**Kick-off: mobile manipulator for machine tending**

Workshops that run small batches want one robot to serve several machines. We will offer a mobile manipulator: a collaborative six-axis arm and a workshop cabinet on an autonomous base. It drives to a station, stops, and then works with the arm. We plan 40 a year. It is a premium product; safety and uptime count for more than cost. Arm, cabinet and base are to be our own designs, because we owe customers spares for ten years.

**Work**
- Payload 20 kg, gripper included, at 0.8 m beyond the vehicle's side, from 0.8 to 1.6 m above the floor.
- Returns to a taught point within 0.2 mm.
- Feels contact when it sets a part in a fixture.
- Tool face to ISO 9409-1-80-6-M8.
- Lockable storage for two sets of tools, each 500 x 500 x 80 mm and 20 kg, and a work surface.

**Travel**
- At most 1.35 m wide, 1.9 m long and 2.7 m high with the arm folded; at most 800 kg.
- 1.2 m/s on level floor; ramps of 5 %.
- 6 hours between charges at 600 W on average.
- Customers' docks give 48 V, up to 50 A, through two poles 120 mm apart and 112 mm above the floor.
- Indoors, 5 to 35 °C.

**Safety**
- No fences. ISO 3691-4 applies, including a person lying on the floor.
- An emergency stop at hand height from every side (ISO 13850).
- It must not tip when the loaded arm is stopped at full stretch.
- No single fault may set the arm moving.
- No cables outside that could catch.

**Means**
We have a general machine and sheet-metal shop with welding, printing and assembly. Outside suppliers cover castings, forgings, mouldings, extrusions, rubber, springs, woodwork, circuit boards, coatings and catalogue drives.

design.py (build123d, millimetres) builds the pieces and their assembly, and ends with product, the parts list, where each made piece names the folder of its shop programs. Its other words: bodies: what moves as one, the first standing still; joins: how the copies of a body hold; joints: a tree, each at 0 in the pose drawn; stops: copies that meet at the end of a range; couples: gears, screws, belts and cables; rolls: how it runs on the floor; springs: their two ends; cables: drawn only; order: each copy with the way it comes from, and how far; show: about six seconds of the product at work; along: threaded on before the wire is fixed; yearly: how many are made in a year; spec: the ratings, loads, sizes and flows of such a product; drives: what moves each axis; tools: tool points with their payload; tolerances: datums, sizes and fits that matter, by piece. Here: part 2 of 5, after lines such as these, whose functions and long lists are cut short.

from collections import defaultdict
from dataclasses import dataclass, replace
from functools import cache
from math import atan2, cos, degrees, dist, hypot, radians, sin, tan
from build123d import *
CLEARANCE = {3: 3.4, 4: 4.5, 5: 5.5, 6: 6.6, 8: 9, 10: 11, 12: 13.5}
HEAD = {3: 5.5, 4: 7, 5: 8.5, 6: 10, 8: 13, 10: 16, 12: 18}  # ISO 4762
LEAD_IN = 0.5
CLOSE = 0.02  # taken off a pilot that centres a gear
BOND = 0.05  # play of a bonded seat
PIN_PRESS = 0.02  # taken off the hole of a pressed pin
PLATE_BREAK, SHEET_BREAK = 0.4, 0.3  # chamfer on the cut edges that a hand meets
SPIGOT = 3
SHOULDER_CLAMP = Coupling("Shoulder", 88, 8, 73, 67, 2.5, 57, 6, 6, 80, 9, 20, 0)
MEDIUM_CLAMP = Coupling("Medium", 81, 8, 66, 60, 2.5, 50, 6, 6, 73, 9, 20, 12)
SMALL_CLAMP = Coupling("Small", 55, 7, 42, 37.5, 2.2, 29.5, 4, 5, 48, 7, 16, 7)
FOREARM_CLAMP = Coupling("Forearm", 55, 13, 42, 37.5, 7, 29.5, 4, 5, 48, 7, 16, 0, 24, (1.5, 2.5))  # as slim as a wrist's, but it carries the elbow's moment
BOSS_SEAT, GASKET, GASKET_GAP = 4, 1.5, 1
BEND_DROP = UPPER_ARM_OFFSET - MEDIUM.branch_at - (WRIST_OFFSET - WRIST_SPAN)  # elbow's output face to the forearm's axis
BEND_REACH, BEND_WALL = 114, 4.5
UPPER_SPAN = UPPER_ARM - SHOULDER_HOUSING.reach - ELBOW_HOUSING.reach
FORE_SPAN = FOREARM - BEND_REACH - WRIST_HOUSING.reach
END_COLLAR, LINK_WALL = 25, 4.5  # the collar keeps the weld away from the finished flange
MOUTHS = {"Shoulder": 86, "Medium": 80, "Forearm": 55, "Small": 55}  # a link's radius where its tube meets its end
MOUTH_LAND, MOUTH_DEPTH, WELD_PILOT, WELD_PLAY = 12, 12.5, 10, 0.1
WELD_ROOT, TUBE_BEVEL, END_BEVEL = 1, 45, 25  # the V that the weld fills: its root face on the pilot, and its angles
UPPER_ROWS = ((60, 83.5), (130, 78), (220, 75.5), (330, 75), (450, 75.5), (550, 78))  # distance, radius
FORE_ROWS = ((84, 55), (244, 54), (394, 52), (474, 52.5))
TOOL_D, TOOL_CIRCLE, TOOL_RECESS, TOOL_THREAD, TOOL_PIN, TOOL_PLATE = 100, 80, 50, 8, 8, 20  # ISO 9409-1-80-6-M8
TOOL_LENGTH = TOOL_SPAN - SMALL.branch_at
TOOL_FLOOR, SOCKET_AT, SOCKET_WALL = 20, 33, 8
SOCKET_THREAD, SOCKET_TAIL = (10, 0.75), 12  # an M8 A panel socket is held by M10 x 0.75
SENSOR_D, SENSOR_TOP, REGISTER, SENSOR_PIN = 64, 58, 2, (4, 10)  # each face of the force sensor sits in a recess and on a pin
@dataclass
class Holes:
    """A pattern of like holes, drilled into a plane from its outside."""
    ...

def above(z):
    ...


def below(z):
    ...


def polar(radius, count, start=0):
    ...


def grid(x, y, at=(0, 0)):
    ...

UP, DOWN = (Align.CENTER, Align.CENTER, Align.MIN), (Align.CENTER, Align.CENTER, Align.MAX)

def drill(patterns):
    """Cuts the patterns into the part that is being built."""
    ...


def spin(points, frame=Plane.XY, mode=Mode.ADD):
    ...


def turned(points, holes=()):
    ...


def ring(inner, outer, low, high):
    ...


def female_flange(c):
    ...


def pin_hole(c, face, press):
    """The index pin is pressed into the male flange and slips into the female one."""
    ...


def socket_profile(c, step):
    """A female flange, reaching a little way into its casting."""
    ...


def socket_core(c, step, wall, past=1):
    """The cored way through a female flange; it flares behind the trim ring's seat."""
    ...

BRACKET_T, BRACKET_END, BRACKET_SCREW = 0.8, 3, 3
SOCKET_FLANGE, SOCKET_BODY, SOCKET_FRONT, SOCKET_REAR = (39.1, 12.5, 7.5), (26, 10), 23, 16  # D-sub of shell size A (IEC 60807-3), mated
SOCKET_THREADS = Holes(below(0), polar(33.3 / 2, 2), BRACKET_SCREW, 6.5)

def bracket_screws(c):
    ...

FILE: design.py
@cache
def make_socket_bracket(c):
    """A springy bridge that holds the harness's socket in the mouth of a link."""
    with BuildPart() as bracket:
        with BuildSketch():
            SlotOverall(2 * c.bore - 0.6, 2 * BRACKET_END + 1, rotation=90)
            RectangleRounded(SOCKET_FLANGE[0] + 3, SOCKET_FLANGE[1] + 7, 3)
            fillet(vertices().filter_by(lambda v: abs(v.Y) < SOCKET_FLANGE[1] and abs(v.X) < 2 * BRACKET_END), 4)
            RectangleRounded(SOCKET_BODY[0] + 1, SOCKET_BODY[1] + 1, 2, mode=Mode.SUBTRACT)
        extrude(amount=BRACKET_T)
        drill([Holes(above(BRACKET_T), SOCKET_THREADS.points + bracket_screws(c), CLEARANCE[BRACKET_SCREW], BRACKET_T)])
    return bracket.part


@cache
def make_link_socket():  # drawn as one with its plug
    with BuildPart() as socket:
        Box(*SOCKET_FLANGE, align=UP)
        with BuildSketch(above(-SOCKET_REAR)):
            RectangleRounded(*SOCKET_BODY, 2)
        extrude(amount=SOCKET_REAR + SOCKET_FRONT)
        drill([SOCKET_THREADS])
    return socket.part


def link_rows(first, rows, last, span):
    return ((first.shoulder + END_COLLAR, MOUTHS[first.name]), *rows, (span - last.shoulder - END_COLLAR, MOUTHS[last.name]))


UPPER_TUBE = link_rows(SHOULDER_CLAMP, UPPER_ROWS, MEDIUM_CLAMP, UPPER_SPAN)
FORE_TUBE = link_rows(FOREARM_CLAMP, FORE_ROWS, SMALL_CLAMP, FORE_SPAN)


def link_section(rows, wall):
    """Half section of a waisted link, out to its skin or to the wall's inside."""
    with BuildSketch(mode=Mode.PRIVATE) as sketch:
        with BuildLine():
            skin = Spline(*[(r - wall, z) for z, r in rows])
            Polyline(skin @ 1, (0, rows[-1][0]), (0, rows[0][0]), skin @ 0)
        make_face()
    return sketch.sketch


def link_room(rows, mouth, stock=0):
    """Half section of its inside, which narrows to a land in each mouth."""
    with BuildSketch(mode=Mode.PRIVATE) as sketch:
        add(link_section(rows, LINK_WALL))
        for (z, r), inward in ((rows[0], 1), (rows[-1], -1)):
            land = r - mouth - stock
            Polygon((land, z), (r, z), (r, z + inward * (MOUTH_LAND + mouth)), (land, z + inward * (MOUTH_LAND - stock)), align=None, mode=Mode.SUBTRACT)
    return sketch.sketch


@cache
def make_link_tube(rows, mouth):
    bevel = mouth - WELD_ROOT
    with BuildPart() as tube:
        with BuildSketch(Plane.XZ):
            add(link_section(rows, 0))
            add(link_room(rows, mouth), mode=Mode.SUBTRACT)
            for (z, r), inward in ((rows[0], 1), (rows[-1], -1)):  # bores for the pilots, and bevels for the welds
                Polygon(*ring(0, r - mouth, z, z + inward * MOUTH_DEPTH), align=None, mode=Mode.SUBTRACT)
                Polygon((r - bevel, z), (r + bevel, z), (r + bevel, z + inward * 2 * bevel * tan(radians(TUBE_BEVEL))), align=None, mode=Mode.SUBTRACT)
        revolve(axis=Axis.Z)
    return tube.part


BEND_IN, BEND_OUT = below(0), Plane((BEND_REACH, 0, -BEND_DROP), (0, 0, 1), (-1, 0, 0))


def bend_sections(wall):
    """Circles between the throat and the back of the elbow counterpart, from the elbow's size down to the forearm's."""
    x, z = BEND_REACH - FOREARM_CLAMP.shoulder, -MEDIUM_CLAMP.shoulder - MEDIUM_CLAMP.trim
    wide, narrow, sections = MEDIUM_CLAMP.radius - wall, FOREARM_CLAMP.radius - wall, []
    for angle in range(0, 91, 30):
        throat, back = (Vector(x - (x - side * wide) * cos(radians(angle)), 0, z - (z + BEND_DROP - side * narrow) * sin(radians(angle))) for side in (1, -1))
        end_wall = Vector(sin(radians(angle)) ** 8, 0, cos(radians(angle)) ** 8) * -wall
        with BuildSketch(Plane((throat + back) / 2 + end_wall, throat - back, (throat - back).cross(Vector(0, 1, 0)))) as sketch:
            Circle((throat - back).length / 2)
        sections.append(sketch.sketch.face())
    return sections


def counterpart_holes():
    return [pin_hole(MEDIUM_CLAMP, BEND_IN.reverse(), False), pin_hole(FOREARM_CLAMP, BEND_OUT.reverse(), False)]


BEND_ENDS = ((MEDIUM_CLAMP, MEDIUM_CLAMP.trim, BEND_IN), (FOREARM_CLAMP, 0, BEND_OUT))


def bend_room():
    """Inside of the elbow counterpart, between its two end walls."""
    with BuildPart(mode=Mode.PRIVATE) as room:
        loft(bend_sections(BEND_WALL))
        for c, step, face in BEND_ENDS:
            split(bisect_by=face.offset(c.shoulder + step + bend_end_wall(c, step)), keep=Keep.TOP)
    return room.part


def bend_end_wall(c, step):
    return c.wall - step / 3


@cache
def make_elbow_counterpart():
    with BuildPart() as bend:
        loft(bend_sections(0))
        for c, step, face in BEND_ENDS:
            spin(socket_profile(c, step), face)
        add(bend_room(), mode=Mode.SUBTRACT)
        for c, step, face in BEND_ENDS:
            spin(socket_core(c, step, bend_end_wall(c, step)), face, Mode.SUBTRACT)
        drill(counterpart_holes())
    return bend.part


SENSOR_SCREWS, PLATE_SCREWS, SENSOR_PINS = polar(21, 8, 22.5), polar(19, 8, 22.5), [(-24, 0)]
TOOL_BACK = TOOL_LENGTH - TOOL_PLATE
SENSOR_HEIGHT = TOOL_BACK + REGISTER - TOOL_FLOOR


def tool_body_profile():
    """z runs from the clamp face toward the tool."""
    c, room, thick = SMALL_CLAMP, TOOL_D / 2 - 4, TOOL_D / 2 - 1 - SOCKET_WALL
    return [(c.bore, SPIGOT + 1), *female_flange(c), (c.neck, c.shoulder), (c.radius - 2, c.shoulder, LEAD_IN), (c.radius - 2, 20), (TOOL_D / 2, 24), (TOOL_D / 2, TOOL_BACK - GASKET_GAP, LEAD_IN), (room, TOOL_BACK - GASKET_GAP, LEAD_IN),
            (room, SOCKET_AT + 7), (thick, SOCKET_AT + 7, LEAD_IN), (thick, TOOL_FLOOR + REGISTER), (SENSOR_D / 2, TOOL_FLOOR + REGISTER, 0.3), (SENSOR_D / 2, TOOL_FLOOR), (6, TOOL_FLOOR), (6, TOOL_FLOOR - 6), (c.bore, TOOL_FLOOR - 6)]


SOCKET_FACE = Plane((TOOL_D / 2 - 1, 0, SOCKET_AT), (0, 0, 1), (1, 0, 0))


def tool_body_holes():
    return [Holes(below(TOOL_FLOOR - 6), SENSOR_SCREWS, CLEARANCE[5], 6), Holes(below(TOOL_FLOOR - 6), SENSOR_PINS, SENSOR_PIN[0] - PIN_PRESS, 6, "ream"), pin_hole(SMALL_CLAMP, below(0), False),
            Holes(SOCKET_FACE.offset(1), [(0, 0)], 15, 1, "flat", False), Holes(SOCKET_FACE, [(0, 0)], SOCKET_THREAD[0], SOCKET_WALL + 0.5, "tap", fine=SOCKET_THREAD[1])]


@cache
def make_tool_body():
    return turned(tool_body_profile(), tool_body_holes())


def tool_plate_profile():
    return [(0, REGISTER), (SENSOR_TOP / 2, REGISTER), (SENSOR_TOP / 2, 0, 0.3), (TOOL_D / 2, 0, LEAD_IN), (TOOL_D / 2, TOOL_PLATE, 1), (TOOL_RECESS / 2, TOOL_PLATE, LEAD_IN), (TOOL_RECESS / 2, TOOL_PLATE - 7), (0, TOOL_PLATE - 7)]


def tool_plate_holes():
    face, floor = above(TOOL_PLATE), above(TOOL_PLATE - 7)
    return [Holes(face, polar(TOOL_CIRCLE / 2, 6, 30), TOOL_THREAD, 12, "tap", False), Holes(face, [(TOOL_CIRCLE / 2, 0)], TOOL_PIN, 8, "ream", False),
            Holes(floor, PLATE_SCREWS, 9, 5.5, "flat", False), Holes(floor, PLATE_SCREWS, CLEARANCE[5], TOOL_PLATE - 7 - REGISTER),
            Holes(below(REGISTER), SENSOR_PINS, SENSOR_PIN[0] - PIN_PRESS, SENSOR_PIN[1] / 2, "ream", False)]


@cache
def make_tool_plate():
    return turned(tool_plate_profile(), tool_plate_holes())


SENSOR_THREADS = Holes(below(0), SENSOR_SCREWS, 5, 11), Holes(above(SENSOR_HEIGHT), PLATE_SCREWS, 5, 11)


@cache
def make_force_sensor():
    base, top, high = (SENSOR_D - CLOSE) / 2, (SENSOR_TOP - CLOSE) / 2, SENSOR_HEIGHT
    with BuildPart() as sensor:
        spin([(0, 0), (base, 0, 0.3), (base, high - 8), (top, high - 8), (top, high, 0.3), (0, high)])
        drill(SENSOR_THREADS)
        with BuildSketch(below(0), above(high)), Locations(*SENSOR_PINS):  # the recesses centre it, so the pins stand in slots
            SlotOverall(SENSOR_PIN[0] + 1, SENSOR_PIN[0] + 0.03)
        extrude(amount=-SENSOR_PIN[1] / 2 - 1, mode=Mode.SUBTRACT)
    return sensor.part


@cache
def make_tool_gasket():
    """Soft foam, drawn at its free thickness, that shuts the gap behind the tool flange."""
    return turned(ring(TOOL_D / 2 - 3.5, TOOL_D / 2 - LEAD_IN, 0, GASKET))


@cache
def make_tool_socket():  # M8 A (IEC 61076-2-104), eight pins
    stem = SOCKET_THREAD[0] / 2
    return turned([(0, -SOCKET_TAIL), (stem, -SOCKET_TAIL, LEAD_IN), (stem, 0), (6.5, 0), (6.5, 3, 0.3), (4, 3), (4, -4), (2.7, -4), (2.7, 2), (0, 2)])


# ---------------------------------------------------------------- base: sizes; its rear repeats its front, turned half round, but the running gear is mirrored
HALF_W, HALF_L, BOW, BOW_AT, BOW_R, CORNER_R = 590, 830, 34, 350, 300, 100
DECK, DECK_T, DECK_INSET = 415, 8, 30
SKIRT, LEDGE, RIM_LOW, COVER_T, COVER_SEAM, SLOT_END = 22, 180, 330, 2, 650, 270
SLIT_TOP, SCAN_PLANE = 205, 192  # each scanner looks along its end of the vehicle through a slit, low enough to find a person who lies on the floor (ISO 3691-4)
RIM_T, RIM_FLANGE, NOTCH, NOTCH_LOW, NOTCH_FLOOR = 3, 85, 188, 150, 305
PANEL_LOW, PANEL_HIGH, PANEL_NARROW, PANEL_WIDE, PANEL_DEPTH, PANEL_LAP, PANEL_T = 42, 165, 245, 308, 20, 10, 3
LIGHT_LOW, LIGHT_HIGH, LIGHT_T, LIGHT_START, LIGHT_END = 34, 74, 11, 267, 690
BUTTON_Z, BUTTON_HOLE = 152, 22.3
FLOOR, FLOOR_T, TUB_W, TUB_L, WALL_T, BAY, WING_T = 30, 8, 310, 720, 6, 200, 10
BAR_W, BAR_T, LINER_AT, LINER_T, OUTRIGGERS = 80, 12, 512, 1.5, (-490, -228, 228, 490)
LUG, LUG_SCREWS, LUGS = (12, 24, 55), (127, 155), (-678, -622, -330, 330, 622, 678)
WHEEL_D, WHEEL_W, TRACK, AXLE = 250, 60, 800, 125
ROCKER_AT, ROCKER_T, PIVOT_D, PIVOT_TUBE, BUSH, HANGER_AT, HANGER_W, HANGER_T = 326, 12, 25, 45, (32, 25, 38, 2), 420, 130, 8
PIVOT_PLAY = 0.03  # taken off the pin; the pressed bushes close to H7
PIVOT = (300, 70)  # y and z; low, and behind the wheel on both sides, so that braking loads both wheels alike
STOP, STOP_D, STOP_L, STOP_HOLE, PIN_STEP = (150, 100), 20, 18, 42, 20  # the wheel rises and drops 21; the foot of a 5% ramp asks 16
SPRING_AT, SPRING_SEAT, SEAT_PLATE = (378, -185), 80, (80, 80, 8)
SPRING_D, SPRING_WIRE, SPRING_COILS, SPRING_FREE, SPRING_FITTED = 62, 7, 14, 263, 178
DRIVE_D, DRIVE_CIRCLE, DRIVE_FLANGE, DRIVE_HOLE, HUB_CIRCLE, HUB_AT = 110, 132, 8, 158, 60, 384
CALIPER_AT, FIN_W, FIN_OVER, CALIPER_WAY = (-70, 315), 86, 42, (110, 300, 80, 110)  # y and z at which a caliper grips each rocker's fin, and the window for its lead
CASTOR_AT, CASTOR_D, CASTOR_TRAIL, CASTOR_HOLES, CASTOR_T, CASTOR_PLATE = (440, 650), 125, 45, (80, 105), 6, (110, 140)
CASTOR_SHIM = 2  # chosen from 1 to 3 on a level plate, so that all four castors bear
SCANNER_AT, SCANNER_BEAM, SCANNER_HOLE, SCANNER_NOTCH = (-528, -738), 88, 22, 80  # it hangs head down; the beam's distance from its foot
HATCH, HATCH_Y, HATCH_GAP = (690, 520), 450, 1  # over battery and fuses
FLOOR_TOP, WING, DECK_LOW = FLOOR + FLOOR_T, LEDGE - WING_T, DECK - DECK_T
WING_NOSE, WING_INSET, SILL_T = SLOT_END - 15, COVER_T + PANEL_T + 2, 3
WALL_TOP, TUB_OUT = DECK_LOW - BAR_T, TUB_W + WALL_T
OUTLINE = tuple((s * x, s * y, r) for s in (1, -1) for x, y, r in ((-HALF_W, BOW - HALF_L, CORNER_R), (-BOW_AT, -HALF_L, BOW_R), (BOW_AT, -HALF_L, BOW_R), (HALF_W, BOW - HALF_L, CORNER_R)))

# ---------------------------------------------------------------- cabinet: sizes
CABINET_W, CABINET_H, CABINET_D, CABINET_FRONT, TOP_T, SKIN = 780, 735, 880, -765, 50, 1.5
RIB_AT, RIB_W, RIB_LOW, RIB_HIGH, RETURN = 275, 50, 60, 45, 14
TUBE, TUBE_T, RAIL, SOLE, CARRIER, BACKING = 50, 3, (25, 20), (80, 10), (50, 6), (300, 20)
MOUNT_D, MOUNT_BORE, MOUNT_T, MOUNT_SCREW, MOUNT_GRIP = 238, 120, TOP_T + 1, (8, 50), 35  # the ring under the foot stands just proud of the wood
SLIDE_L, SLIDE_H, SLIDE_T, SLIDE_TRAVEL, SLIDE_SCREWS, DRAWER_SCREWS = 600, 45, 12.7, 570, (70, 300, 540), (40, 480)
TRAY_H, DRAWER_H, BOX_H, GAP, LOCK_DROP = 337, 125, 95, 2, 22
CONTROLLER, RIVET_HEAD, CABLE_WAY = (460, 450, 255), 0.6, 80
CABLE_BAR, CABLE_BAR_AT, CABLE_CLAMP, CLAMP_SCREWS = (40, 6), (-720, 950), (170, 30, 24), [(-72, 0), (72, 0)]
TRAY_CABLES = ((-48, 7), (-24, 7), (0, 8), (24, 5), (48, 5))  # place in the clamp and diameter: plus, minus, arm, stop loop, data
CABINET_REAR, CABINET_TOP, CABINET_Y = CABINET_FRONT + CABINET_D, DECK + CABINET_H, CABINET_FRONT + CABINET_D / 2
MOUNT, MOUNT_SCREWS = CABINET_TOP + MOUNT_T, polar(78, 4, 45)
POST_OUT = CABINET_W / 2 - SKIN - RIVET_HEAD
POST_IN, POST_X, FRAME_D = POST_OUT - TUBE, POST_OUT - TUBE / 2, CABINET_D - 2 * SKIN
BOX_W = 2 * (POST_IN - SLIDE_T)
DRAWERS = tuple((DECK + SOLE[1] + 3 + (TRAY_H - DRAWER_H) * (k > 0) + k * (DRAWER_H + RAIL[0] + 2 * GAP), DRAWER_H if k else TRAY_H) for k in range(3))  # lower edge and height of each front
FRAME_SCREWS = [(s * POST_X, CABINET_Y + y) for s in (-1, 1) for y in (-340, -115, 115, 340)]
DECK_SCREWS = [(s * POST_X, y) for s in (-1, 1) for y in (260, 450, 665)]
RIM_SCREWS = [(525, 0), *((x, s * y) for s in (-1, 1) for x, y in ((230, 765), (400, 758), (525, 620), (525, 310)))]
NOTCH_SCREWS = [(-160, -777), (160, -777)]
SERVICE_WAY, SERVICE_Y, RISER_AT = (540, 650), -375, (0, -600)  # the deck is open inside the cabinet, over contactors, drives and computer
HATCH_SCREWS = grid(HATCH[0] - 40, HATCH[1] - 100)


@dataclass(frozen=True)
class Fold:
    """A bent section: corners (x, y, inside radius) of one face, with the metal on their left."""
    corners: tuple
    t: float


def shifted(corners, by, closed=False):
    """The corners moved to their left, each with its turning angle."""
    out, count = [], len(corners)
    for k, (x, y, *_) in enumerate(corners):
        before, after = corners[k - 1], corners[(k + 1) % count]
        coming, going = atan2(y - before[1], x - before[0]), atan2(after[1] - y, after[0] - x)
        if not closed:
            coming, going = (going if k == 0 else coming), (coming if k == count - 1 else going)
        turn = atan2(sin(going - coming), cos(going - coming))
        way, far = coming + turn / 2, by / cos(turn / 2)
        out.append((Vector(x - far * sin(way), y + far * cos(way)), coming, turn))
    return out


def rounded_line(corners, by, radius_of, closed=False):
    """Draws the line that runs beside the corners, with an arc at each; returns its two ends."""
    ends = []
    for (p, way, turn), corner in zip(shifted(corners, by, closed), corners):
        leg = radius_of(corner, turn) * tan(abs(turn) / 2) if turn else 0
        coming, going = Vector(cos(way), sin(way)), Vector(cos(way + turn), sin(way + turn))
        ends.append((p - coming * leg, p + going * leg))
        if turn:
            TangentArc(*ends[-1], tangent=coming)
    for (_, a), (b, _) in zip(ends, ends[1:] + ends[:closed]):
        Line(a, b)
    return ends[0][0], ends[-1][1]


def fold_section(fold, plane=Plane.XY):
    with BuildSketch(plane) as sketch:
        with BuildLine():
            near, far = (rounded_line(fold.corners, by, lambda c, turn: c[2] + (fold.t - by if turn > 0 else by)) for by in (0, fold.t))
            Line(near[0], far[0])
            Line(near[1], far[1])
        make_face()
    return sketch.sketch


def plan(inset, z=0):
    """The base's outline."""
    with BuildSketch(above(z)) as sketch:
        with BuildLine():
            rounded_line(OUTLINE, inset, lambda c, turn: c[2] - inset, True)
        make_face()
    return sketch.sketch


def break_edges(t, by):
    """Chamfers both sides of every cut face of the sheet, t thick, that is being built."""
    if by:
        rims = [edge for face in faces() if 2 * face.area < t * face.outer_wire().length for edge in face.edges()]
        chamfer([edge for edge in rims if rims.count(edge) == 1], by)


def plate(width, length, t, holes=(), corner=0, edge=0):
    with BuildPart() as flat:
        with BuildSketch():
            RectangleRounded(width, length, corner) if corner else Rectangle(width, length)
        extrude(amount=t)
        break_edges(t, edge)
        drill(holes)
    return flat.part


# ---------------------------------------------------------------- base: covers
FRONT = Plane((0, -HALF_L, 0), (1, 0, 0), (0, -1, 0))
BOW_ANGLE = degrees(atan2(BOW, HALF_W - BOW_AT))
BUTTONS = ((-1, 136), (-1, 72), (1, 34), (1, 72), (1, 136))  # side, and distance along its slanted face; the innermost is kept off the bend
LIGHT_SCREWS, LIGHT_LEAD, LIGHT_HOLE = [(45, LIGHT_LOW + 6), (135, LIGHT_HIGH - 6)], (90, (LIGHT_LOW + LIGHT_HIGH) / 2), 8


def facet(side):
    """The slanted face at that side of the front, from its break outward; y is up."""
    a = radians(BOW_ANGLE)
    return Plane((side * BOW_AT, -HALF_L, 0), (cos(a), side * sin(a), 0), (side * sin(a), -cos(a), 0))


def flank(side):
    return Plane((side * HALF_W, 0, 0), (0, side, 0), (side, 0, 0))


END_COVER = Fold(((-HALF_W, -COVER_SEAM), *((x, y, r - COVER_T) for x, y, r in OUTLINE[:4]), (HALF_W, -COVER_SEAM)), COVER_T)
PANEL = ((-PANEL_NARROW, PANEL_LOW), (PANEL_NARROW, PANEL_LOW), (PANEL_WIDE, PANEL_HIGH), (-PANEL_WIDE, PANEL_HIGH))
PANEL_R = 36


def panel_outline(inset, plane):
    with BuildSketch(plane) as sketch:
        with BuildLine():
            rounded_line(PANEL, inset, lambda c, turn: PANEL_R - inset, True)
        make_face()
    return sketch.sketch


@cache
def make_end_cover(edge=SHEET_BREAK):
    with BuildPart() as cover:
        extrude(fold_section(END_COVER, above(SKIRT)), LEDGE - SKIRT, dir=(0, 0, 1))
        extrude(panel_outline(0, FRONT), -COVER_T, mode=Mode.SUBTRACT)
        break_edges(COVER_T, edge)
        for side in (-1, 1):
            drill([Holes(facet(side), [(s * u, BUTTON_Z) for s, u in BUTTONS if s == side], BUTTON_HOLE, COVER_T + 1),
                   Holes(facet(side), [(side * u, z) for u, z in LIGHT_SCREWS], 3.4, COVER_T + 1), Holes(facet(side), [(side * LIGHT_LEAD[0], LIGHT_LEAD[1])], LIGHT_HOLE, COVER_T + 1),
                   Holes(flank(side), [(side * LUGS[0], z) for z in LUG_SCREWS], 7.5, COVER_T + 1)])
    return cover.part


FASCIA = Fold(((-SLOT_END, -HALF_L), *END_COVER.corners[3:5], (HALF_W, BOW + CORNER_R - HALF_L - 5)), COVER_T)


@cache
def make_fascia(edge=SHEET_BREAK):
    """The cover over the slit, from the slot of one scanner to the corner at which that of the other ends."""
    with BuildPart() as fascia:
        extrude(fold_section(FASCIA, above(SLIT_TOP)), RIM_LOW - 0.5 - SLIT_TOP, dir=(0, 0, 1))
        extrude(notch_outline(-0.5, FRONT), -COVER_T, mode=Mode.SUBTRACT)
        break_edges(COVER_T, edge)
    return fascia.part


def side_cover_holes():
    middle = (SKIRT + LEDGE) / 2
    return [Holes(above(COVER_T), [(y, z - middle) for y in LUGS[1:-1] for z in LUG_SCREWS], 7.5, COVER_T)]


@cache
def make_side_cover():
    return plate(2 * COVER_SEAM - 2, LEDGE - SKIRT, COVER_T, side_cover_holes(), 2, SHEET_BREAK)


RIM = Fold(((RIM_FLANGE, DECK_LOW), (36, DECK_LOW, 7), (31, 386, 10), (1.5, 349, 10), (0, RIM_LOW)), RIM_T)  # inset and height
RIM_PLANE = Plane((0, -HALF_L, 0), (0, 1, 0), (1, 0, 0))
NOTCH_BACK = 68


def round_the_side(profile):
    """Sweeps a section that is drawn at the middle of the front round the right side to the middle of the rear."""
    with BuildLine() as path:
        rounded_line(((0, -HALF_L), *OUTLINE[2:4], (HALF_W, 0)), 0, lambda c, turn: c[2])
    sweep(profile, path.wire())
    mirror(about=Plane.XZ)


def rim_holes():
    return [Holes(above(DECK_LOW), RIM_SCREWS, 7, RIM_T)]


@cache
def make_top_rim():
    with BuildPart() as rim:
        round_the_side(fold_section(RIM, RIM_PLANE))
        split(bisect_by=Plane.YZ.offset(NOTCH + 0.5), keep=Keep.TOP)
        drill(rim_holes())
    return rim.part


def notch_outline(inset, plane, top=DECK):
    corners = ((-NOTCH, top), (-NOTCH, RIM_LOW + 8), (-NOTCH_LOW, NOTCH_FLOOR), (NOTCH_LOW, NOTCH_FLOOR), (NOTCH, RIM_LOW + 8), (NOTCH, top))
    with BuildSketch(plane) as sketch:
        Polygon(*[p for p, _, _ in shifted(corners, inset, True)], align=None)
    return sketch.sketch


DISPLAY_PANE, DISPLAY, DISPLAY_Z, DISPLAY_BACK = (286, 56), (138, 46), 364, 30
DISPLAY_FACE = Plane((0, DISPLAY_BACK - HALF_L, DISPLAY_Z), (1, 0, 0), (0, -1, 0))


@cache
def make_display_bezel():
    """Carries the rim's chamfer down and round the display."""
    with BuildPart() as bezel:
        with BuildSketch(RIM_PLANE):
            Polygon((0, NOTCH_FLOOR), (NOTCH_BACK, NOTCH_FLOOR), (NOTCH_BACK, DECK_LOW), *[c[:2] for c in RIM.corners[1:]], align=None)
        extrude(amount=NOTCH, both=True)
        extrude(notch_outline(0, FRONT), -NOTCH_BACK, mode=Mode.INTERSECT)
        loft([notch_outline(2, FRONT, DECK + 40).face(), notch_outline(30, FRONT.offset(-DISPLAY_BACK), DECK + 40).face()], mode=Mode.SUBTRACT)
        extrude(notch_outline(3, FRONT.offset(-DISPLAY_BACK - 6), DECK_LOW - 1), -NOTCH_BACK, mode=Mode.SUBTRACT)
        with Locations(DISPLAY_FACE):
            Box(DISPLAY[0] + 1, DISPLAY[1] + 1, 20, mode=Mode.SUBTRACT)
        drill([Holes(above(DECK_LOW), NOTCH_SCREWS, CLEARANCE[5], 5)])
    return bezel.part


@cache
def make_display_window():
    with BuildPart() as pane:
        with BuildSketch():
            RectangleRounded(*DISPLAY_PANE, 4)
            RectangleRounded(DISPLAY[0] + 1, DISPLAY[1] + 1, 1, mode=Mode.SUBTRACT)
        extrude(amount=2)
    return pane.part


@cache
def make_display():
    with BuildPart() as display:
        with BuildSketch(above(2)):
            RectangleRounded(*DISPLAY, 1)
        extrude(amount=-8)
        with Locations((0, 0, -6)):
            Box(DISPLAY[0] + 20, DISPLAY[1] + 8, 14, align=DOWN)
    return display.part


TAPE = 0.8  # foam tape between cover and panel
PANEL_FACE = FRONT.offset(-COVER_T - TAPE)
PANEL_FLOOR = PANEL_FACE.offset(-PANEL_DEPTH)
PANEL_SCREWS, CAMERA, CAMERA_AT, SPEAKER_AT, CONTACTS = [(-150, 80), (150, 80)], (46, 66), (112, 104), (20, 112), [(-60, 112), (60, 112)]
SWITCH, SWITCH_AT, SWITCH_HOLE, SWITCH_SCREWS = (72, 72, 40), (205, 106), 50, 56  # the main switch, in the rear panel
GRILLE = [(SPEAKER_AT[0] + 20 * u, SPEAKER_AT[1] + 20 * v) for u in (-1.5, -0.5, 0.5, 1.5) for v in (-1, 0, 1)]
PANEL_SPREAD = PANEL_T * tan(radians(22.5))
CONTACT_D, CONTACT_PROUD, CONTACT_STUD, CONTACT_PIN, CONTACT_PIN_AT = 56, 8, (16, 1.5, 26), (5, 8), 21  # the charging contacts pass the panel without touching it
CONTACT_BLOCK, BLOCK_Z, BLOCK_GAP, BLOCK_SCREWS = (230, 100, 12), 96, 5, grid(200, 30, (0, 70))


def panel_holes(front):
    own = ((GRILLE, 8),) if front else ((grid(SWITCH_SCREWS, SWITCH_SCREWS, SWITCH_AT), CLEARANCE[4]),)
    return [Holes(PANEL_FLOOR, points, d, PANEL_T) for points, d in ((PANEL_SCREWS, 7.5), *own)]


def panel_windows(front, inset=0):
    """For the camera at the front, and for the main switch and the charging contacts at the rear."""
    with BuildSketch(PANEL_FLOOR) as windows:
        with Locations(CAMERA_AT if front else SWITCH_AT):
            RectangleRounded(CAMERA[0] + 1 - 2 * inset, CAMERA[1] + 1 - 2 * inset, 5.2) if front else Circle(SWITCH_HOLE / 2 - inset)
        if not front:
            with Locations(*CONTACTS):
                Circle(CONTACT_D / 2 + 1.5 - inset)
    return windows.sketch


@cache
def make_sunk_panel(front):
    with BuildPart() as panel:
        with BuildSketch(PANEL_FACE), Locations((0, (PANEL_LOW + PANEL_HIGH) / 2)):
            Rectangle(2 * PANEL_WIDE + PANEL_LAP, PANEL_HIGH - PANEL_LOW + 2 * PANEL_LAP)
        extrude(amount=-PANEL_T)
        loft([panel_outline(-PANEL_SPREAD, PANEL_FACE.offset(-PANEL_T)).face(), panel_outline(PANEL_DEPTH - PANEL_SPREAD, PANEL_FLOOR.offset(-PANEL_T)).face()])
        loft([panel_outline(0, PANEL_FACE).face(), panel_outline(PANEL_DEPTH, PANEL_FLOOR).face()], mode=Mode.SUBTRACT)
        drill(panel_holes(front))
        extrude(panel_windows(front), -PANEL_T, mode=Mode.SUBTRACT)
    return panel.part


@cache
def make_panel_tape():
    with BuildPart() as tape:
        extrude(panel_outline(2 - PANEL_LAP, PANEL_FACE), TAPE)
        extrude(panel_outline(-1, PANEL_FACE), TAPE, mode=Mode.SUBTRACT)
    return tape.part


def light_fold(t, start, end):
    return Fold(((HALF_W, -end), *((x, y, r) for x, y, r in OUTLINE[3:1:-1]), (start, -HALF_L)), t)


@cache
def make_light_guide(side):
    lean = (PANEL_WIDE - PANEL_NARROW) / (PANEL_HIGH - PANEL_LOW)
    with BuildPart() as guide:
        extrude(fold_section(light_fold(LIGHT_T, LIGHT_START, LIGHT_END), above(LIGHT_LOW)), LIGHT_HIGH - LIGHT_LOW, dir=(0, 0, 1))
        extrude(fold_section(light_fold(LIGHT_T - 3, LIGHT_START + 25, LIGHT_END + 5), above(LIGHT_LEAD[1] - 9)), 18, dir=(0, 0, 1), mode=Mode.SUBTRACT)
        split(bisect_by=Plane((LIGHT_START, 0, LIGHT_LOW), z_dir=(1, 0, -lean)), keep=Keep.TOP)
        drill([Holes(facet(1).reverse(), [(u, -z) for u, z in LIGHT_SCREWS], 2.3, LIGHT_T - 2)])
        if side < 0:
            mirror(about=Plane.YZ, mode=Mode.REPLACE)
    return guide.part

@cache
def make_led_strip(side):
    with BuildPart() as strip:
        extrude(fold_section(light_fold(2, LIGHT_START + 28, LIGHT_END + 8), above(LIGHT_LEAD[1] - 6)), 12, dir=(0, 0, 1))
        if side < 0:
            mirror(about=Plane.YZ, mode=Mode.REPLACE)
    return strip.part


STOP_POST, STOP_POST_LID, STOP_POST_AT, STOP_POST_LEAD = (64, 40, 360), 5, (-450, 690), 12  # lifts the rear's stop button to a hand's height, beside the drawers' way
STOP_POST_FEET, STOP_POST_TOP = polar(26, 4, 45), polar(26, 4)


def stop_post_holes():
    return [Holes(below(0), STOP_POST_FEET, 6, 14, "tap", False), Holes(above(STOP_POST[2]), STOP_POST_TOP, 4, 9, "tap", False)]


@cache
def make_stop_post():
    outside, bore, high = STOP_POST
    return turned(ring(bore / 2, outside / 2, 0, high), stop_post_holes())


@cache
def make_stop_post_lid():
    r, t = STOP_POST[0] / 2, STOP_POST_LID
    return turned([(BUTTON_HOLE / 2, 0), (r, 0), (r, t, 1), (BUTTON_HOLE / 2, t)], [Holes(above(t), STOP_POST_TOP, CLEARANCE[4], t)])


def deck_holes():
    top = above(DECK)
    return [Holes(top, FRAME_SCREWS + DECK_SCREWS, CLEARANCE[10], DECK_T), Holes(top, [(s * x, s * y) for s in (-1, 1) for x, y in RIM_SCREWS + NOTCH_SCREWS], 5, DECK_T, "tap", sink=PLATE_BREAK),
            Holes(top, [STOP_POST_AT], STOP_POST_LEAD, DECK_T), Holes(top, [(STOP_POST_AT[0] + x, STOP_POST_AT[1] + y) for x, y in STOP_POST_FEET], CLEARANCE[6], DECK_T)]


@cache
def make_deck():
    with BuildPart() as deck:
        extrude(plan(DECK_INSET, DECK_LOW), DECK_T, dir=(0, 0, 1))
        with BuildSketch(above(DECK_LOW)):
            with Locations((0, HATCH_Y)):
                RectangleRounded(HATCH[0] + 2 * HATCH_GAP, HATCH[1] + 2 * HATCH_GAP, 10 + HATCH_GAP)
            with Locations((0, SERVICE_Y)):
                RectangleRounded(*SERVICE_WAY, 40)
        extrude(amount=DECK_T, mode=Mode.SUBTRACT)
        break_edges(DECK_T, PLATE_BREAK)
        drill(deck_holes())
    return deck.part


def hatch_holes():
    """Two of its own screws go into the tapped holes, to lift it by."""
    return [Holes(above(DECK_T), HATCH_SCREWS, CLEARANCE[10], DECK_T), Holes(above(DECK_T), polar(HATCH[0] / 2 - 20, 2), 10, DECK_T, "tap")]


@cache
def make_hatch():
    return plate(*HATCH, DECK_T, hatch_holes(), 10, PLATE_BREAK)


@cache
def make_edge_bush(d, length):
    """Lines a hole that cables pass."""
    outside = (d - BOND) / 2
    return turned([(outside - 1, -length), (outside, -length, 0.3), (outside, 0), (outside + 2, 0), (outside + 2, 1.5), (outside - 1, 1.5, 0.8)])


# ---------------------------------------------------------------- base: chassis, all
UNITS = {  # width, depth, height and places on the floor plate
    "Battery": (480, 330, 230, [(0, 410)]), "Computer": (200, 150, 70, [(-170, -470)]), "Safety controller": (140, 110, 100, [(170, -500)]),
    "Converter": (160, 90, 45, [(-170, -290)]), "Contactor": (50, 80, 90, [(20, -300), (120, -300), (200, 660)]), "Precharge relay": (50, 60, 45, [(220, -300)]), "Fuse block": (110, 100, 50, [(-215, 650)]),
    "Wheel servo drive": (150, 80, 45, [(170, -135), (-170, -135)]), "Junction box": (240, 70, 50, [(0, -660), (0, 660)])}
EAR, EAR_T = 18, 3


def unit_screws(name, at=(0, 0)):
    w, d = UNITS[name][:2]
    return grid(w + EAR, d - 24, at) if d > 100 else [(at[0] + s * (w + EAR) / 2, at[1]) for s in (-1, 1)]


BALLAST, BALLAST_COUNT, BALLAST_Y, BALLAST_SINK, BALLAST_SCREWS = (480, 112, 20), 7, 138, 7, [(-200, 0), (200, 0)]  # behind the wheel drives, which still come out past it


@cache
def make_ballast_bar():
    top = above(BALLAST[2])
    return plate(*BALLAST, [Holes(top, BALLAST_SCREWS, HEAD[10] + 1, BALLAST_SINK, "flat", False), Holes(top, BALLAST_SCREWS, CLEARANCE[10], BALLAST[2])], edge=PLATE_BREAK)


def floor_holes():
    """Drilled from below, where their mouths stay open."""
    return [Holes(below(0), [(x, -y) for name, unit in UNITS.items() for at in unit[3] for x, y in unit_screws(name, at)], 6, FLOOR_T, "tap", sink=PLATE_BREAK),
            Holes(below(0), [(x, -BALLAST_Y) for x, _ in BALLAST_SCREWS], 10, FLOOR_T, "tap", sink=PLATE_BREAK)]


@cache
def make_floor_plate():
    with BuildPart() as floor:
        with BuildSketch():
            RectangleRounded(2 * TUB_OUT + 12, 2 * TUB_L + 12, 6)
            for y, width in ((PIVOT[0], PIVOT_TUBE + 15), (0, DRIVE_D)):  # notches for the rockers' pivots and the drives' flanges
                with Locations(*[(s * (TUB_OUT + 10), y) for s in (-1, 1)]):
                    RectangleRounded(20, width, 4, mode=Mode.SUBTRACT)
        extrude(amount=FLOOR_T)
        break_edges(FLOOR_T, PLATE_BREAK)
        drill(floor_holes())
    return floor.part


def upright(left, right, low, high, t, windows=(), holes=()):
    """A plate that stands in the chassis, drawn lying: its y is the height above the floor."""
    with BuildPart() as wall:
        with BuildSketch():
            with Locations((left, low)):
                Rectangle(right - left, high - low, align=(Align.MIN, Align.MIN))
            for x, y, w, h, *corner in windows:
                with Locations((x, y)):
                    RectangleRounded(w, h, corner[0] if corner else 25, mode=Mode.SUBTRACT)
        extrude(amount=t)
        drill(holes)
    return wall.part


def pivot_hole(d, t):
    return Holes(above(t), [PIVOT], d + 0.3, t)


def jaw_window():
    """The caliper's inner jaw floats into it, as the wheel's load twists the rocker's fin toward the wall."""
    front, back = -CALIPER_PAD[0] - JAW_ROOM, CALIPER_BRIDGE[0] + 1
    return CALIPER_AT[0] + (front + back) / 2, CALIPER_AT[1], back - front, CALIPER_JAW[0] + 2 * JAW_ROOM, JAW_ROOM


@cache
def make_side_wall():
    top = above(WALL_T)
    return upright(-TUB_L, TUB_L, FLOOR_TOP, WALL_TOP, WALL_T, [CALIPER_WAY, jaw_window(), *((y, 300, 200, 110) for y in (-360, 360))],
                   [Holes(top, [(0, AXLE)], DRIVE_HOLE, WALL_T), Holes(top, [STOP], STOP_HOLE, WALL_T), pivot_hole(PIN_STEP, WALL_T),
                    Holes(top, [(CALIPER_AT[0] + y, CALIPER_AT[1] + z) for y, z in CALIPER_HOLES.points], CLEARANCE[8], WALL_T)])


@cache
def make_cross_wall():
    """At the ends of the tub, the bar between its two windows is the back of the slit."""
    return upright(-TUB_W, TUB_W, FLOOR_TOP, WALL_TOP, WALL_T, [(0, (low + high) / 2, 540, high - low) for low, high in ((95, LEDGE - 6), (SLIT_TOP + 8, WALL_TOP - 30))])


@cache
def make_outrigger():
    return upright(TUB_OUT, LINER_AT - LINER_T, LEDGE, WALL_TOP, WALL_T)


@cache
def make_hanger():
    return upright(PIVOT[0] - HANGER_W / 2, PIVOT[0] + HANGER_W / 2, FLOOR_TOP, WING, HANGER_T, holes=[pivot_hole(PIVOT_D, HANGER_T)])


def top_bar_holes():
    screws = FRAME_SCREWS + DECK_SCREWS + [(x, HATCH_Y + y) for x, y in HATCH_SCREWS]
    return [Holes(above(BAR_T), [(x - TUB_W - BAR_W / 2 + 6, y) for x, y in screws if x > 0], 10, BAR_T, "tap")]


@cache
def make_top_bar():
    return plate(BAR_W + 12, 2 * TUB_L, BAR_T, top_bar_holes())


def wing_holes():
    return [Holes(above(LEDGE), [p for s in (-1, 1) for p in grid(*CASTOR_HOLES, (-CASTOR_AT[0], s * CASTOR_AT[1]))], 10, WING_T, "tap")]


@cache
def make_wing():
    """The left one: carries two castors, and is the floor of the scanner's slot."""
    with BuildPart() as wing:
        with BuildSketch(above(WING)):
            add(plan(WING_INSET))
            Polygon((-TUB_OUT, HALF_L), (-HALF_W, HALF_L), (-HALF_W, -HALF_L), (-WING_NOSE, -HALF_L), (-WING_NOSE, -TUB_L), (-TUB_OUT, -TUB_L), align=None, mode=Mode.INTERSECT)
            with Locations((-TUB_OUT, 0)):  # for wheel and spring
                RectangleRounded(TRACK + WHEEL_W + 100 - 2 * TUB_OUT, 2 * OUTRIGGERS[2] - WALL_T - 2, 10, mode=Mode.SUBTRACT)
            with Locations(Pos(SCANNER_AT) * Rot(0, 0, 45) * Pos(-CORNER_R, 0)):  # the scanner's head slides in from the corner
                SlotCenterToCenter(2 * CORNER_R, SCANNER_NOTCH, mode=Mode.SUBTRACT)
        extrude(amount=WING_T)
        break_edges(WING_T, PLATE_BREAK)
        drill(wing_holes())
    return wing.part


LINER = Fold(((8 - HALF_W, 740), (-LINER_AT, 665, 1.5), (-LINER_AT, -580, 1.5), (-SLOT_END + 2, 8 - HALF_L)), LINER_T)


def toward(corner, other, far):
    start = Vector(corner[:2])
    return tuple(start + (Vector(other[:2]) - start).normalized() * far)[:2]


@cache
def make_slot_liner():
    """Its two ends are cut back at the height of the slit."""
    rear, *middle, front = LINER.corners
    foot = Fold((toward(middle[0], rear, 12), *middle, toward(middle[1], front, 195)), LINER_T)
    with BuildPart() as liner:
        extrude(fold_section(LINER, above(SLIT_TOP)), RIM_LOW - 2 - SLIT_TOP, dir=(0, 0, 1))
        extrude(fold_section(foot, above(LEDGE)), SLIT_TOP - LEDGE, dir=(0, 0, 1))
    return liner.part


@cache
def make_fascia_shelf():
    """Roofs the slit, and carries the fascia from the tub, so that nothing stands in the beam."""
    with BuildPart() as shelf:
        with BuildSketch(above(SLIT_TOP)):
            add(plan(COVER_T))
            Polygon((-TUB_OUT, -TUB_L), (-TUB_OUT, -TUB_L - 30), (30 - SLOT_END, -HALF_L), (LINER_AT + 20, -HALF_L), (LINER_AT + 20, -TUB_L), align=None, mode=Mode.INTERSECT)
        extrude(amount=WALL_T)
    return shelf.part


@cache
def make_slit_sill():
    """The floor of the slit between the two wings."""
    return plate(TUB_OUT + WING_NOSE, HALF_L - WING_INSET - TUB_L, SILL_T, edge=SHEET_BREAK)


SCANNER_FOOT = SCAN_PLANE + SCANNER_BEAM
SCANNER_HOLES = Holes(below(0), [(0, -32), (0, 32)], 6, 12)
SCANNER_PLATE, SCANNER_STUDS, STUD_LENGTH, SCANNER_ROOF = (100, 6), [(-30, 0), (36, -24), (36, 24)], 35, SCANNER_FOOT + 20
SCANNER_BRACKET = Fold(((-42, SCANNER_ROOF), (80, SCANNER_ROOF, 5), (80, LEDGE)), 5)


@cache
def make_scanner_bracket():
    """Its leg stands in the scanner's dead sector; y is the height above the floor."""
    t = SCANNER_BRACKET.t
    top = Plane((0, SCANNER_ROOF + t, 0), (1, 0, 0), (0, 1, 0))
    with BuildPart() as bracket:
        extrude(fold_section(SCANNER_BRACKET), 35, both=True)
        drill([Holes(top, SCANNER_STUDS, 7, t), Holes(top, [(0, 0)], SCANNER_HOLE, t)])
    return bracket.part


def scanner_plate_holes():
    t = SCANNER_PLATE[1]
    return [Holes(above(t), [(0, 0)], SCANNER_HOLE, t), Holes(above(t), SCANNER_HOLES.points, CLEARANCE[6], t), Holes(above(t), SCANNER_STUDS, 6, t, "tap")]


@cache
def make_scanner_plate():
    """Hangs from the bracket by three studs, each locked between two nuts: a sixth of a turn tilts the beam by 0.15 degrees."""
    return turned(ring(0, SCANNER_PLATE[0] / 2, 0, SCANNER_PLATE[1]), scanner_plate_holes())


def lug_holes():
    return [Holes(above(LUG[0]), [(0, z - WING + LUG[2] / 2) for z in LUG_SCREWS], 6, LUG[0], "tap")]


@cache
def make_cover_lug():
    return plate(LUG[1], LUG[2], LUG[0], lug_holes())


PANEL_POST = HALF_L - COVER_T - TAPE - PANEL_DEPTH - PANEL_T - TUB_L


CONTACT_POST = PANEL_POST - BLOCK_GAP - CONTACT_BLOCK[2]


def post_holes(length):
    return [Holes(above(length), [(0, 0)], 6, 12, "tap", False)]


@cache
def make_post(length):
    return turned(ring(0, 8, 0, length), post_holes(length))


def contact_block_holes():
    t = CONTACT_BLOCK[2]
    pins = [(x, z - CONTACT_PIN_AT) for x, z in CONTACTS]
    return [Holes(above(t), [(x, z - BLOCK_Z) for x, z in points], d, t) for points, d in ((CONTACTS, CONTACT_STUD[0] + 0.5), (pins, CONTACT_PIN[0] + 0.2), (BLOCK_SCREWS, CLEARANCE[6]))]


@cache
def make_contact_block():
    """Insulates the charging contacts, and leads the dock's push into the chassis."""
    return plate(*CONTACT_BLOCK, contact_block_holes(), 6)


DRIVE_SCREWS = polar(DRIVE_CIRCLE / 2, 6)


def rocker_holes():
    top = above(ROCKER_T)
    return [Holes(top, [PIVOT], PIVOT_TUBE + 0.4, ROCKER_T), Holes(top, [(0, AXLE)], DRIVE_D + 0.5, ROCKER_T),
            Holes(top, [(y, AXLE + z) for y, z in DRIVE_SCREWS], CLEARANCE[8], ROCKER_T), Holes(top, [STOP], 10, ROCKER_T, "tap")]


@cache
def make_rocker_arm():
    """Drawn lying: its y is the height above the floor. Its fin stands in the caliper over the whole travel."""
    tail, nose, low, high, seat = PIVOT[0] + 34, SPRING_AT[1] - SEAT_PLATE[1] / 2, AXLE - 74, AXLE + 74, SPRING_SEAT - 14
    back, front, top = CALIPER_AT[0] + FIN_W / 2, CALIPER_AT[0] - FIN_W / 2, CALIPER_AT[1] + FIN_OVER
    with BuildPart() as arm:
        with BuildSketch():
            Polygon((nose, seat), (-55, low), (55, low), (tail, PIVOT[1] - 36), (tail, PIVOT[1] + 34), (110, AXLE + 28), (55, high), (back, high), (back, top), (front, top), (front, AXLE + 20), (nose, seat + 50), align=None)
            fillet(vertices(), 12)
        extrude(amount=ROCKER_T)
        break_edges(ROCKER_T, PLATE_BREAK)
        drill(rocker_holes())
    return arm.part


TUBE_LENGTH = HANGER_AT - TUB_OUT - 2 * BUSH[3] - 1


def pivot_tube_profile(stock=0):
    """Both bush seats are bored in one pass after the arm is welded on."""
    bore = BUSH[0] / 2 - stock
    return [(bore, 0, LEAD_IN + stock), (PIVOT_TUBE / 2, 0), (PIVOT_TUBE / 2, TUBE_LENGTH), (bore, TUBE_LENGTH, LEAD_IN + stock)]


@cache
def make_pivot_tube():
    return turned(pivot_tube_profile())


@cache
def make_pivot_bush():
    od, length, flange, t = BUSH
    return turned([(PIVOT_D / 2 + 0.03, 0), (flange / 2, 0), (flange / 2, t), (od / 2 + 0.02, t), (od / 2 + 0.02, length), (PIVOT_D / 2 + 0.03, length)])


PIN_NOSE, PIN_LENGTH = WALL_T - 0.5, HANGER_AT + HANGER_T - TUB_W + 0.5


def pivot_pin_profile():
    """Its screw draws the step against the side wall; the head stays clear of the hanger."""
    return [(0, 0), (PIN_STEP / 2, 0, 1), (PIN_STEP / 2, PIN_NOSE), ((PIVOT_D - PIVOT_PLAY) / 2, PIN_NOSE, LEAD_IN), ((PIVOT_D - PIVOT_PLAY) / 2, PIN_LENGTH), (17, PIN_LENGTH), (17, PIN_LENGTH + 6, 1), (0, PIN_LENGTH + 6)]


def pivot_pin_holes():
    return [Holes(below(0), [(0, 0)], 10, 20, "tap", False)]


@cache
def make_pivot_pin():
    return turned(pivot_pin_profile(), pivot_pin_holes())


@cache
def make_large_washer():
    return turned(ring(5.25, 20, 0, 3))


@cache
def make_stop_sleeve():
    return turned(ring(5.25, STOP_D / 2, 0, STOP_L))


@cache
def make_spring_seat():
    return plate(*SEAT_PLATE)


@cache
def make_spring_pilot():
    return turned(ring(0, SPRING_D / 2 - SPRING_WIRE - 1.5, 0, 12))


@cache
def make_rocker_spring():
    return turned(ring(SPRING_D / 2 - SPRING_WIRE, SPRING_D / 2, 0, SPRING_FITTED))


DRIVE_NOSE, DRIVE_TAIL = ROCKER_AT + ROCKER_T, 100
DRIVE_HOLES = Holes(above(ROCKER_AT), DRIVE_SCREWS, 8, DRIVE_FLANGE)


@cache
def make_wheel_drive():
    """Servo motor with brake and encoder on a planetary gearbox, put in from inside the tub; z is the distance from the vehicle's middle."""
    r, back = DRIVE_D / 2, ROCKER_AT - DRIVE_FLANGE
    with BuildPart() as drive:
        spin([(0, DRIVE_TAIL), (r - 8, DRIVE_TAIL, 4), (r - 8, 150), (r - 3, 150), (r - 3, 270), (r, 270), (r, back), (74, back, 1), (74, ROCKER_AT), (r, ROCKER_AT), (r, DRIVE_NOSE, 1),
              (48, DRIVE_NOSE), (48, HUB_AT - 15), (25, HUB_AT - 15), (25, DRIVE_NOSE), (0, DRIVE_NOSE)])
        Box(2 * DRIVE_CIRCLE, DRIVE_CIRCLE + 2, HUB_AT, align=UP, mode=Mode.INTERSECT)  # two flats on the flange
        drill([DRIVE_HOLES])
    return drive.part


HUB_HOLES = Holes(above(HUB_AT), polar(HUB_CIRCLE / 2, 6), 8, 14.5)


@cache
def make_wheel_drive_output():
    return turned([(0, DRIVE_NOSE + 0.1), (24.95, DRIVE_NOSE + 0.1), (24.95, HUB_AT - 14.5), (40, HUB_AT - 14.5), (40, HUB_AT), (20, HUB_AT), (20, HUB_AT + 5), (0, HUB_AT + 5)], [HUB_HOLES])


@cache
def make_drive_wheel():
    near, far, rim = (TRACK - WHEEL_W) / 2, (TRACK + WHEEL_W) / 2, WHEEL_D / 2 - 28
    return turned([(20.05, HUB_AT), (rim, HUB_AT), (rim, near), (WHEEL_D / 2, near, 5), (WHEEL_D / 2, far, 5), (rim, far), (rim, HUB_AT + 12), (20.05, HUB_AT + 12)], [Holes(above(HUB_AT + 12), HUB_HOLES.points, CLEARANCE[8], 12)])


CALIPER_JAW, CALIPER_BRIDGE, CALIPER_PAD, CALIPER_MAGNET, PAD_GAP = (80, 50), (68, 116), (30, 50), (100, 55), 0.5
JAW_FLOAT, JAW_ROOM = 4, 5  # how far the jaws follow the fin each way, and the room round the inner one in the side wall
CALIPER_HOLES = Holes(below(0), grid(22, 52, (sum(CALIPER_BRIDGE) / 2, 0)), 8, 18)


@cache
def make_caliper():
    """Springs close it and a magnet opens it."""
    (wide, high), (throat, end), blade, reach = CALIPER_JAW, CALIPER_BRIDGE, ROCKER_AT - TUB_OUT, CALIPER_PAD[0]
    with BuildPart() as caliper:
        with BuildSketch(), Locations((-reach, 0)):
            RectangleRounded(reach + end, wide, 8, align=(Align.MIN, Align.CENTER))
        extrude(amount=high)
        with Locations((throat, 0, blade + ROCKER_T / 2)):
            Box(throat + reach, wide, ROCKER_T + 5, align=(Align.MAX, Align.CENTER, Align.CENTER), mode=Mode.SUBTRACT)
        for z, align in ((blade - PAD_GAP, DOWN), (blade + ROCKER_T + PAD_GAP, UP)):
            with Locations((0, 0, z)):
                Box(*CALIPER_PAD, 4, align=align)
        spin([(0, high), (CALIPER_MAGNET[0] / 2, high), (CALIPER_MAGNET[0] / 2, high + CALIPER_MAGNET[1], 3), (0, high + CALIPER_MAGNET[1])])
        drill([CALIPER_HOLES])
    return caliper.part


CASTOR_HIGH = WING - CASTOR_SHIM
CASTOR_AXLE = Location((0, CASTOR_TRAIL, CASTOR_D / 2 - CASTOR_HIGH), (0, 90, 0))


@cache
def make_castor_shim():
    return plate(*CASTOR_PLATE, CASTOR_SHIM, [Holes(above(CASTOR_SHIM), grid(*CASTOR_HOLES), CLEARANCE[10], CASTOR_SHIM)], 10)


@cache
def make_castor_plate():
    with BuildPart() as top:
        with BuildSketch(below(0)):
            RectangleRounded(*CASTOR_PLATE, 10)
        extrude(amount=CASTOR_T)
        spin([(0, -CASTOR_T), (33, -CASTOR_T), (39.5, -10.8), (7, -10.8), (7, -22.2), (10.5, -22.2), (8, -26), (0, -26)])
        drill([Holes(above(0), grid(*CASTOR_HOLES), CLEARANCE[10], CASTOR_T)])
    return top.part


@cache
def make_castor_fork():
    axle = CASTOR_AXLE.position.Z
    with BuildPart() as fork:
        with BuildSketch(Plane.YZ):
            Polygon((-43, -18), (43, -18), (CASTOR_TRAIL + 16, axle), (CASTOR_TRAIL + 5, axle - 16), (CASTOR_TRAIL - 14, axle - 10), (-43, -26), align=None)
        extrude(amount=28.5, both=True)
        with Locations((0, 0, -22)):
            Box(49, 2 * CASTOR_D, CASTOR_D, align=DOWN, mode=Mode.SUBTRACT)
        spin([(0, -18), (43, -18), (39.5, -11), (0, -11)])
        drill([Holes(above(0), [(0, 0)], 14.2, 22)])
        with Locations(CASTOR_AXLE):
            Cylinder(6, 60)
    return fork.part


@cache
def make_castor_wheel():
    r, rim = CASTOR_D / 2, CASTOR_D / 2 - 22
    return turned([(6.1, -24.3), (13, -24.3), (13, -8), (rim, -8), (rim, -20), (r, -20, 5), (r, 20, 5), (rim, 20), (rim, 8), (13, 8), (13, 24.3), (6.1, 24.3)])


@cache
def make_unit(name):
    w, d, h, _ = UNITS[name]
    with BuildPart() as unit:
        Box(w, d, h, align=UP)
        fillet(unit.edges().filter_by(Axis.Z), 5)
        Box(w + 2 * EAR, d - 10, EAR_T, align=UP)
        drill([Holes(above(EAR_T), unit_screws(name), CLEARANCE[6], EAR_T)])
    return unit.part


@cache
def make_scanner():
    window = SCANNER_FOOT - SLIT_TOP
    return turned([(0, 0), (50, 0), (50, window, 3), (32, window), (38, window + 28), (38, window + 41, 3), (0, window + 41)], [SCANNER_HOLES])


SWITCH_HOLES = Holes(above(0), grid(SWITCH_SCREWS, SWITCH_SCREWS), 4, 10)


@cache
def make_main_switch_body():
    with BuildPart() as body:
        with BuildSketch():
            RectangleRounded(*SWITCH[:2], 6)
        extrude(amount=-SWITCH[2])
        spin(ring(0, SWITCH_HOLE / 2 - 0.5, 0, PANEL_T + 1))
        drill([SWITCH_HOLES, Holes(above(PANEL_T + 1), [(0, 0)], 12.1, 16)])
    return body.part


@cache
def make_main_switch_knob():
    r, low = SWITCH_HOLE / 2 - 2, PANEL_T + 1.1
    with BuildPart() as knob:
        spin([(0, low - 15), (6, low - 15), (6, low), (r, low), (r, low + 4, 1), (0, low + 4)])
        with BuildSketch(above(low + 4)):
            SlotOverall(2 * r - 4, 10)
        extrude(amount=14)
    return knob.part


@cache
def make_push_button():
    return turned([(0, -38), (9, -38), (9, -16), (11, -16), (11, 0), (13, 0), (13, 2.5, 1), (9, 2.5), (9, 1.8), (0, 1.8)])


@cache
def make_panel_nut(d):
    with BuildPart() as nut:
        with BuildSketch(below(0)):
            RegularPolygon(d / 2 + 2, 6, major_radius=False)
            Circle(d / 2, mode=Mode.SUBTRACT)
        extrude(amount=3.5)
    return nut.part


@cache
def make_stop_button_body():
    return turned([(0, -48), (10.5, -48), (10.5, -14), (11, -14), (11, 0), (21, 0), (21, 2), (14.75, 2), (14.75, 11), (7, 11), (7, -2), (0, -2)])


@cache
def make_stop_button_head():
    return turned([(0, 3), (6.9, 3), (6.9, 17), (20, 17, 2), (20, 28, 4), (0, 31)])


@cache
def make_speaker():
    return turned([(0, -30), (20, -30), (20, -16), (36, -3), (41, -3), (41, 0), (37, 0), (12, -10), (0, -10)])


@cache
def make_camera():
    with BuildPart() as camera:
        with BuildSketch():
            RectangleRounded(*CAMERA, 5)
        extrude(amount=PANEL_T + 1)
        Box(CAMERA[0] + 8, CAMERA[1] + 4, 24, align=DOWN)
    return camera.part


TERMINAL_THREAD = Holes(below(-CONTACT_STUD[2]), [(0, 0)], 8, 16)
LUG_T, LUG_REACH, LUG_BARREL, SPRING_WASHER = 2, 30, (7.5, 11), (8.1, 14.8, 2)  # cable lug for 16 mm2 and M8; DIN 127 B 8


@cache
def make_charging_contact():
    """A pin keeps it from turning. Its lead is screwed to the stud's end, so that no plastic lies in that joint."""
    (d, _, stud), high = CONTACT_STUD, BLOCK_GAP + PANEL_T + CONTACT_PROUD
    with BuildPart() as contact:
        spin([(0, -stud), (d / 2, -stud, 0.8), (d / 2, 0), (CONTACT_D / 2, 0), (CONTACT_D / 2, high, 2), (0, high)])
        with Locations((0, -CONTACT_PIN_AT)):
            Cylinder(CONTACT_PIN[0] / 2, CONTACT_PIN[1], align=DOWN)
        drill([TERMINAL_THREAD])
    return contact.part


@cache
def make_cable_lug():
    across, length = LUG_BARREL
    with BuildPart() as lug:
        with BuildSketch():
            Circle(7)
            Rectangle(LUG_REACH - length + 1, across - 1, align=(Align.MIN, Align.CENTER))
            Circle(4.2, mode=Mode.SUBTRACT)
        extrude(amount=LUG_T)
        spin(ring(0, across / 2, LUG_REACH - length, LUG_REACH), Plane.YZ.shift_origin((0, 0, across / 2 - 0.5)))
    return lug.part


# ---------------------------------------------------------------- cabinet
FRONT_WALL = Fold(((-CABINET_W / 2, CABINET_FRONT + RETURN), (-CABINET_W / 2, CABINET_FRONT, SKIN), (CABINET_W / 2, CABINET_FRONT, SKIN), (CABINET_W / 2, CABINET_FRONT + RETURN)), SKIN)
FLANK_WALL = Fold(((CABINET_W / 2, CABINET_FRONT + RETURN + 0.5), (CABINET_W / 2, CABINET_REAR, SKIN), (POST_IN, CABINET_REAR)), SKIN)


FLANK_RISES = (-300, 0, 300)
FLANK_SCREWS = [(CABINET_Y + s * (FRAME_D - TUBE) / 2, z) for s in (-1, 1) for z in FLANK_RISES]
FLANK_BUTTONS = [(-30, 0), (40, 0)]  # the arm's brake release and stop, at a hand's height on both sides (ISO 13850)
FLANK_FACE = Plane((CABINET_W / 2, 0, 0), (0, 1, 0), (1, 0, 0))
FRONT_FACE, FRONT_STOP = Plane((0, CABINET_FRONT, 0), (1, 0, 0), (0, -1, 0)), (150, 0)  # the front's stop, at the same height


@cache
def make_cabinet_wall(fold, edge=SHEET_BREAK):
    with BuildPart() as wall:
        extrude(fold_section(fold), CABINET_H / 2, both=True)
        break_edges(SKIN, edge)
        if fold is FLANK_WALL:
            drill([Holes(FLANK_FACE, FLANK_SCREWS, CLEARANCE[5] + 0.5, SKIN), Holes(FLANK_FACE, FLANK_BUTTONS, BUTTON_HOLE, SKIN)])
        else:
            drill([Holes(FRONT_FACE, [FRONT_STOP], BUTTON_HOLE, SKIN)])
    return wall.part


@cache
def make_wall_rib():
    return plate(RIB_W, CABINET_H - RIB_LOW - RIB_HIGH, SKIN, corner=3, edge=SHEET_BREAK)


FRAME_TUBES = {  # section, wall and length
    "Frame post": (TUBE, TUBE, TUBE_T, CABINET_H - SOLE[1]), "Frame side tube": (TUBE, TUBE, TUBE_T, FRAME_D - 2 * TUBE),
    "Frame cross tube": (TUBE, TUBE, TUBE_T, 2 * POST_IN), "Lock rail": (*RAIL, 2, 2 * POST_IN)}


def frame_tube_holes(name):
    return [Holes(Plane((TUBE / 2, 0, -SOLE[1] / 2), (0, 0, 1), (1, 0, 0)), [(z, 0) for z in FLANK_RISES], 7, TUBE_T)] if name == "Frame post" else []


@cache
def make_rivet_nut():  # M5, reduced head; drawn without the collar that setting folds up behind the wall
    return turned([(2.8, RIVET_HEAD), (3.95, RIVET_HEAD), (3.95, 0), (3.5, 0), (3.5, -11.9, 0.4), (2.5, -11.9), (2.5, -6.4), (2.8, -6.4)])


def cable_bar_holes():
    return [Holes(above(CABLE_BAR[1]), CLAMP_SCREWS, 6, CABLE_BAR[1], "tap")]


@cache
def make_cable_bar():
    return plate(2 * POST_IN, *CABLE_BAR, cable_bar_holes())


@cache
def make_cable_clamp():
    """Grips the cables that hang in loops to the tray. Its two halves are drawn as one."""
    _, high, deep = CABLE_CLAMP
    side = Plane((0, -high / 2, deep / 2), (1, 0, 0), (0, -1, 0))
    return plate(*CABLE_CLAMP, [Holes(above(deep), CLAMP_SCREWS, CLEARANCE[6], deep), *(Holes(side, [(-x, 0)], d + 0.1, high) for x, d in TRAY_CABLES)], 3)
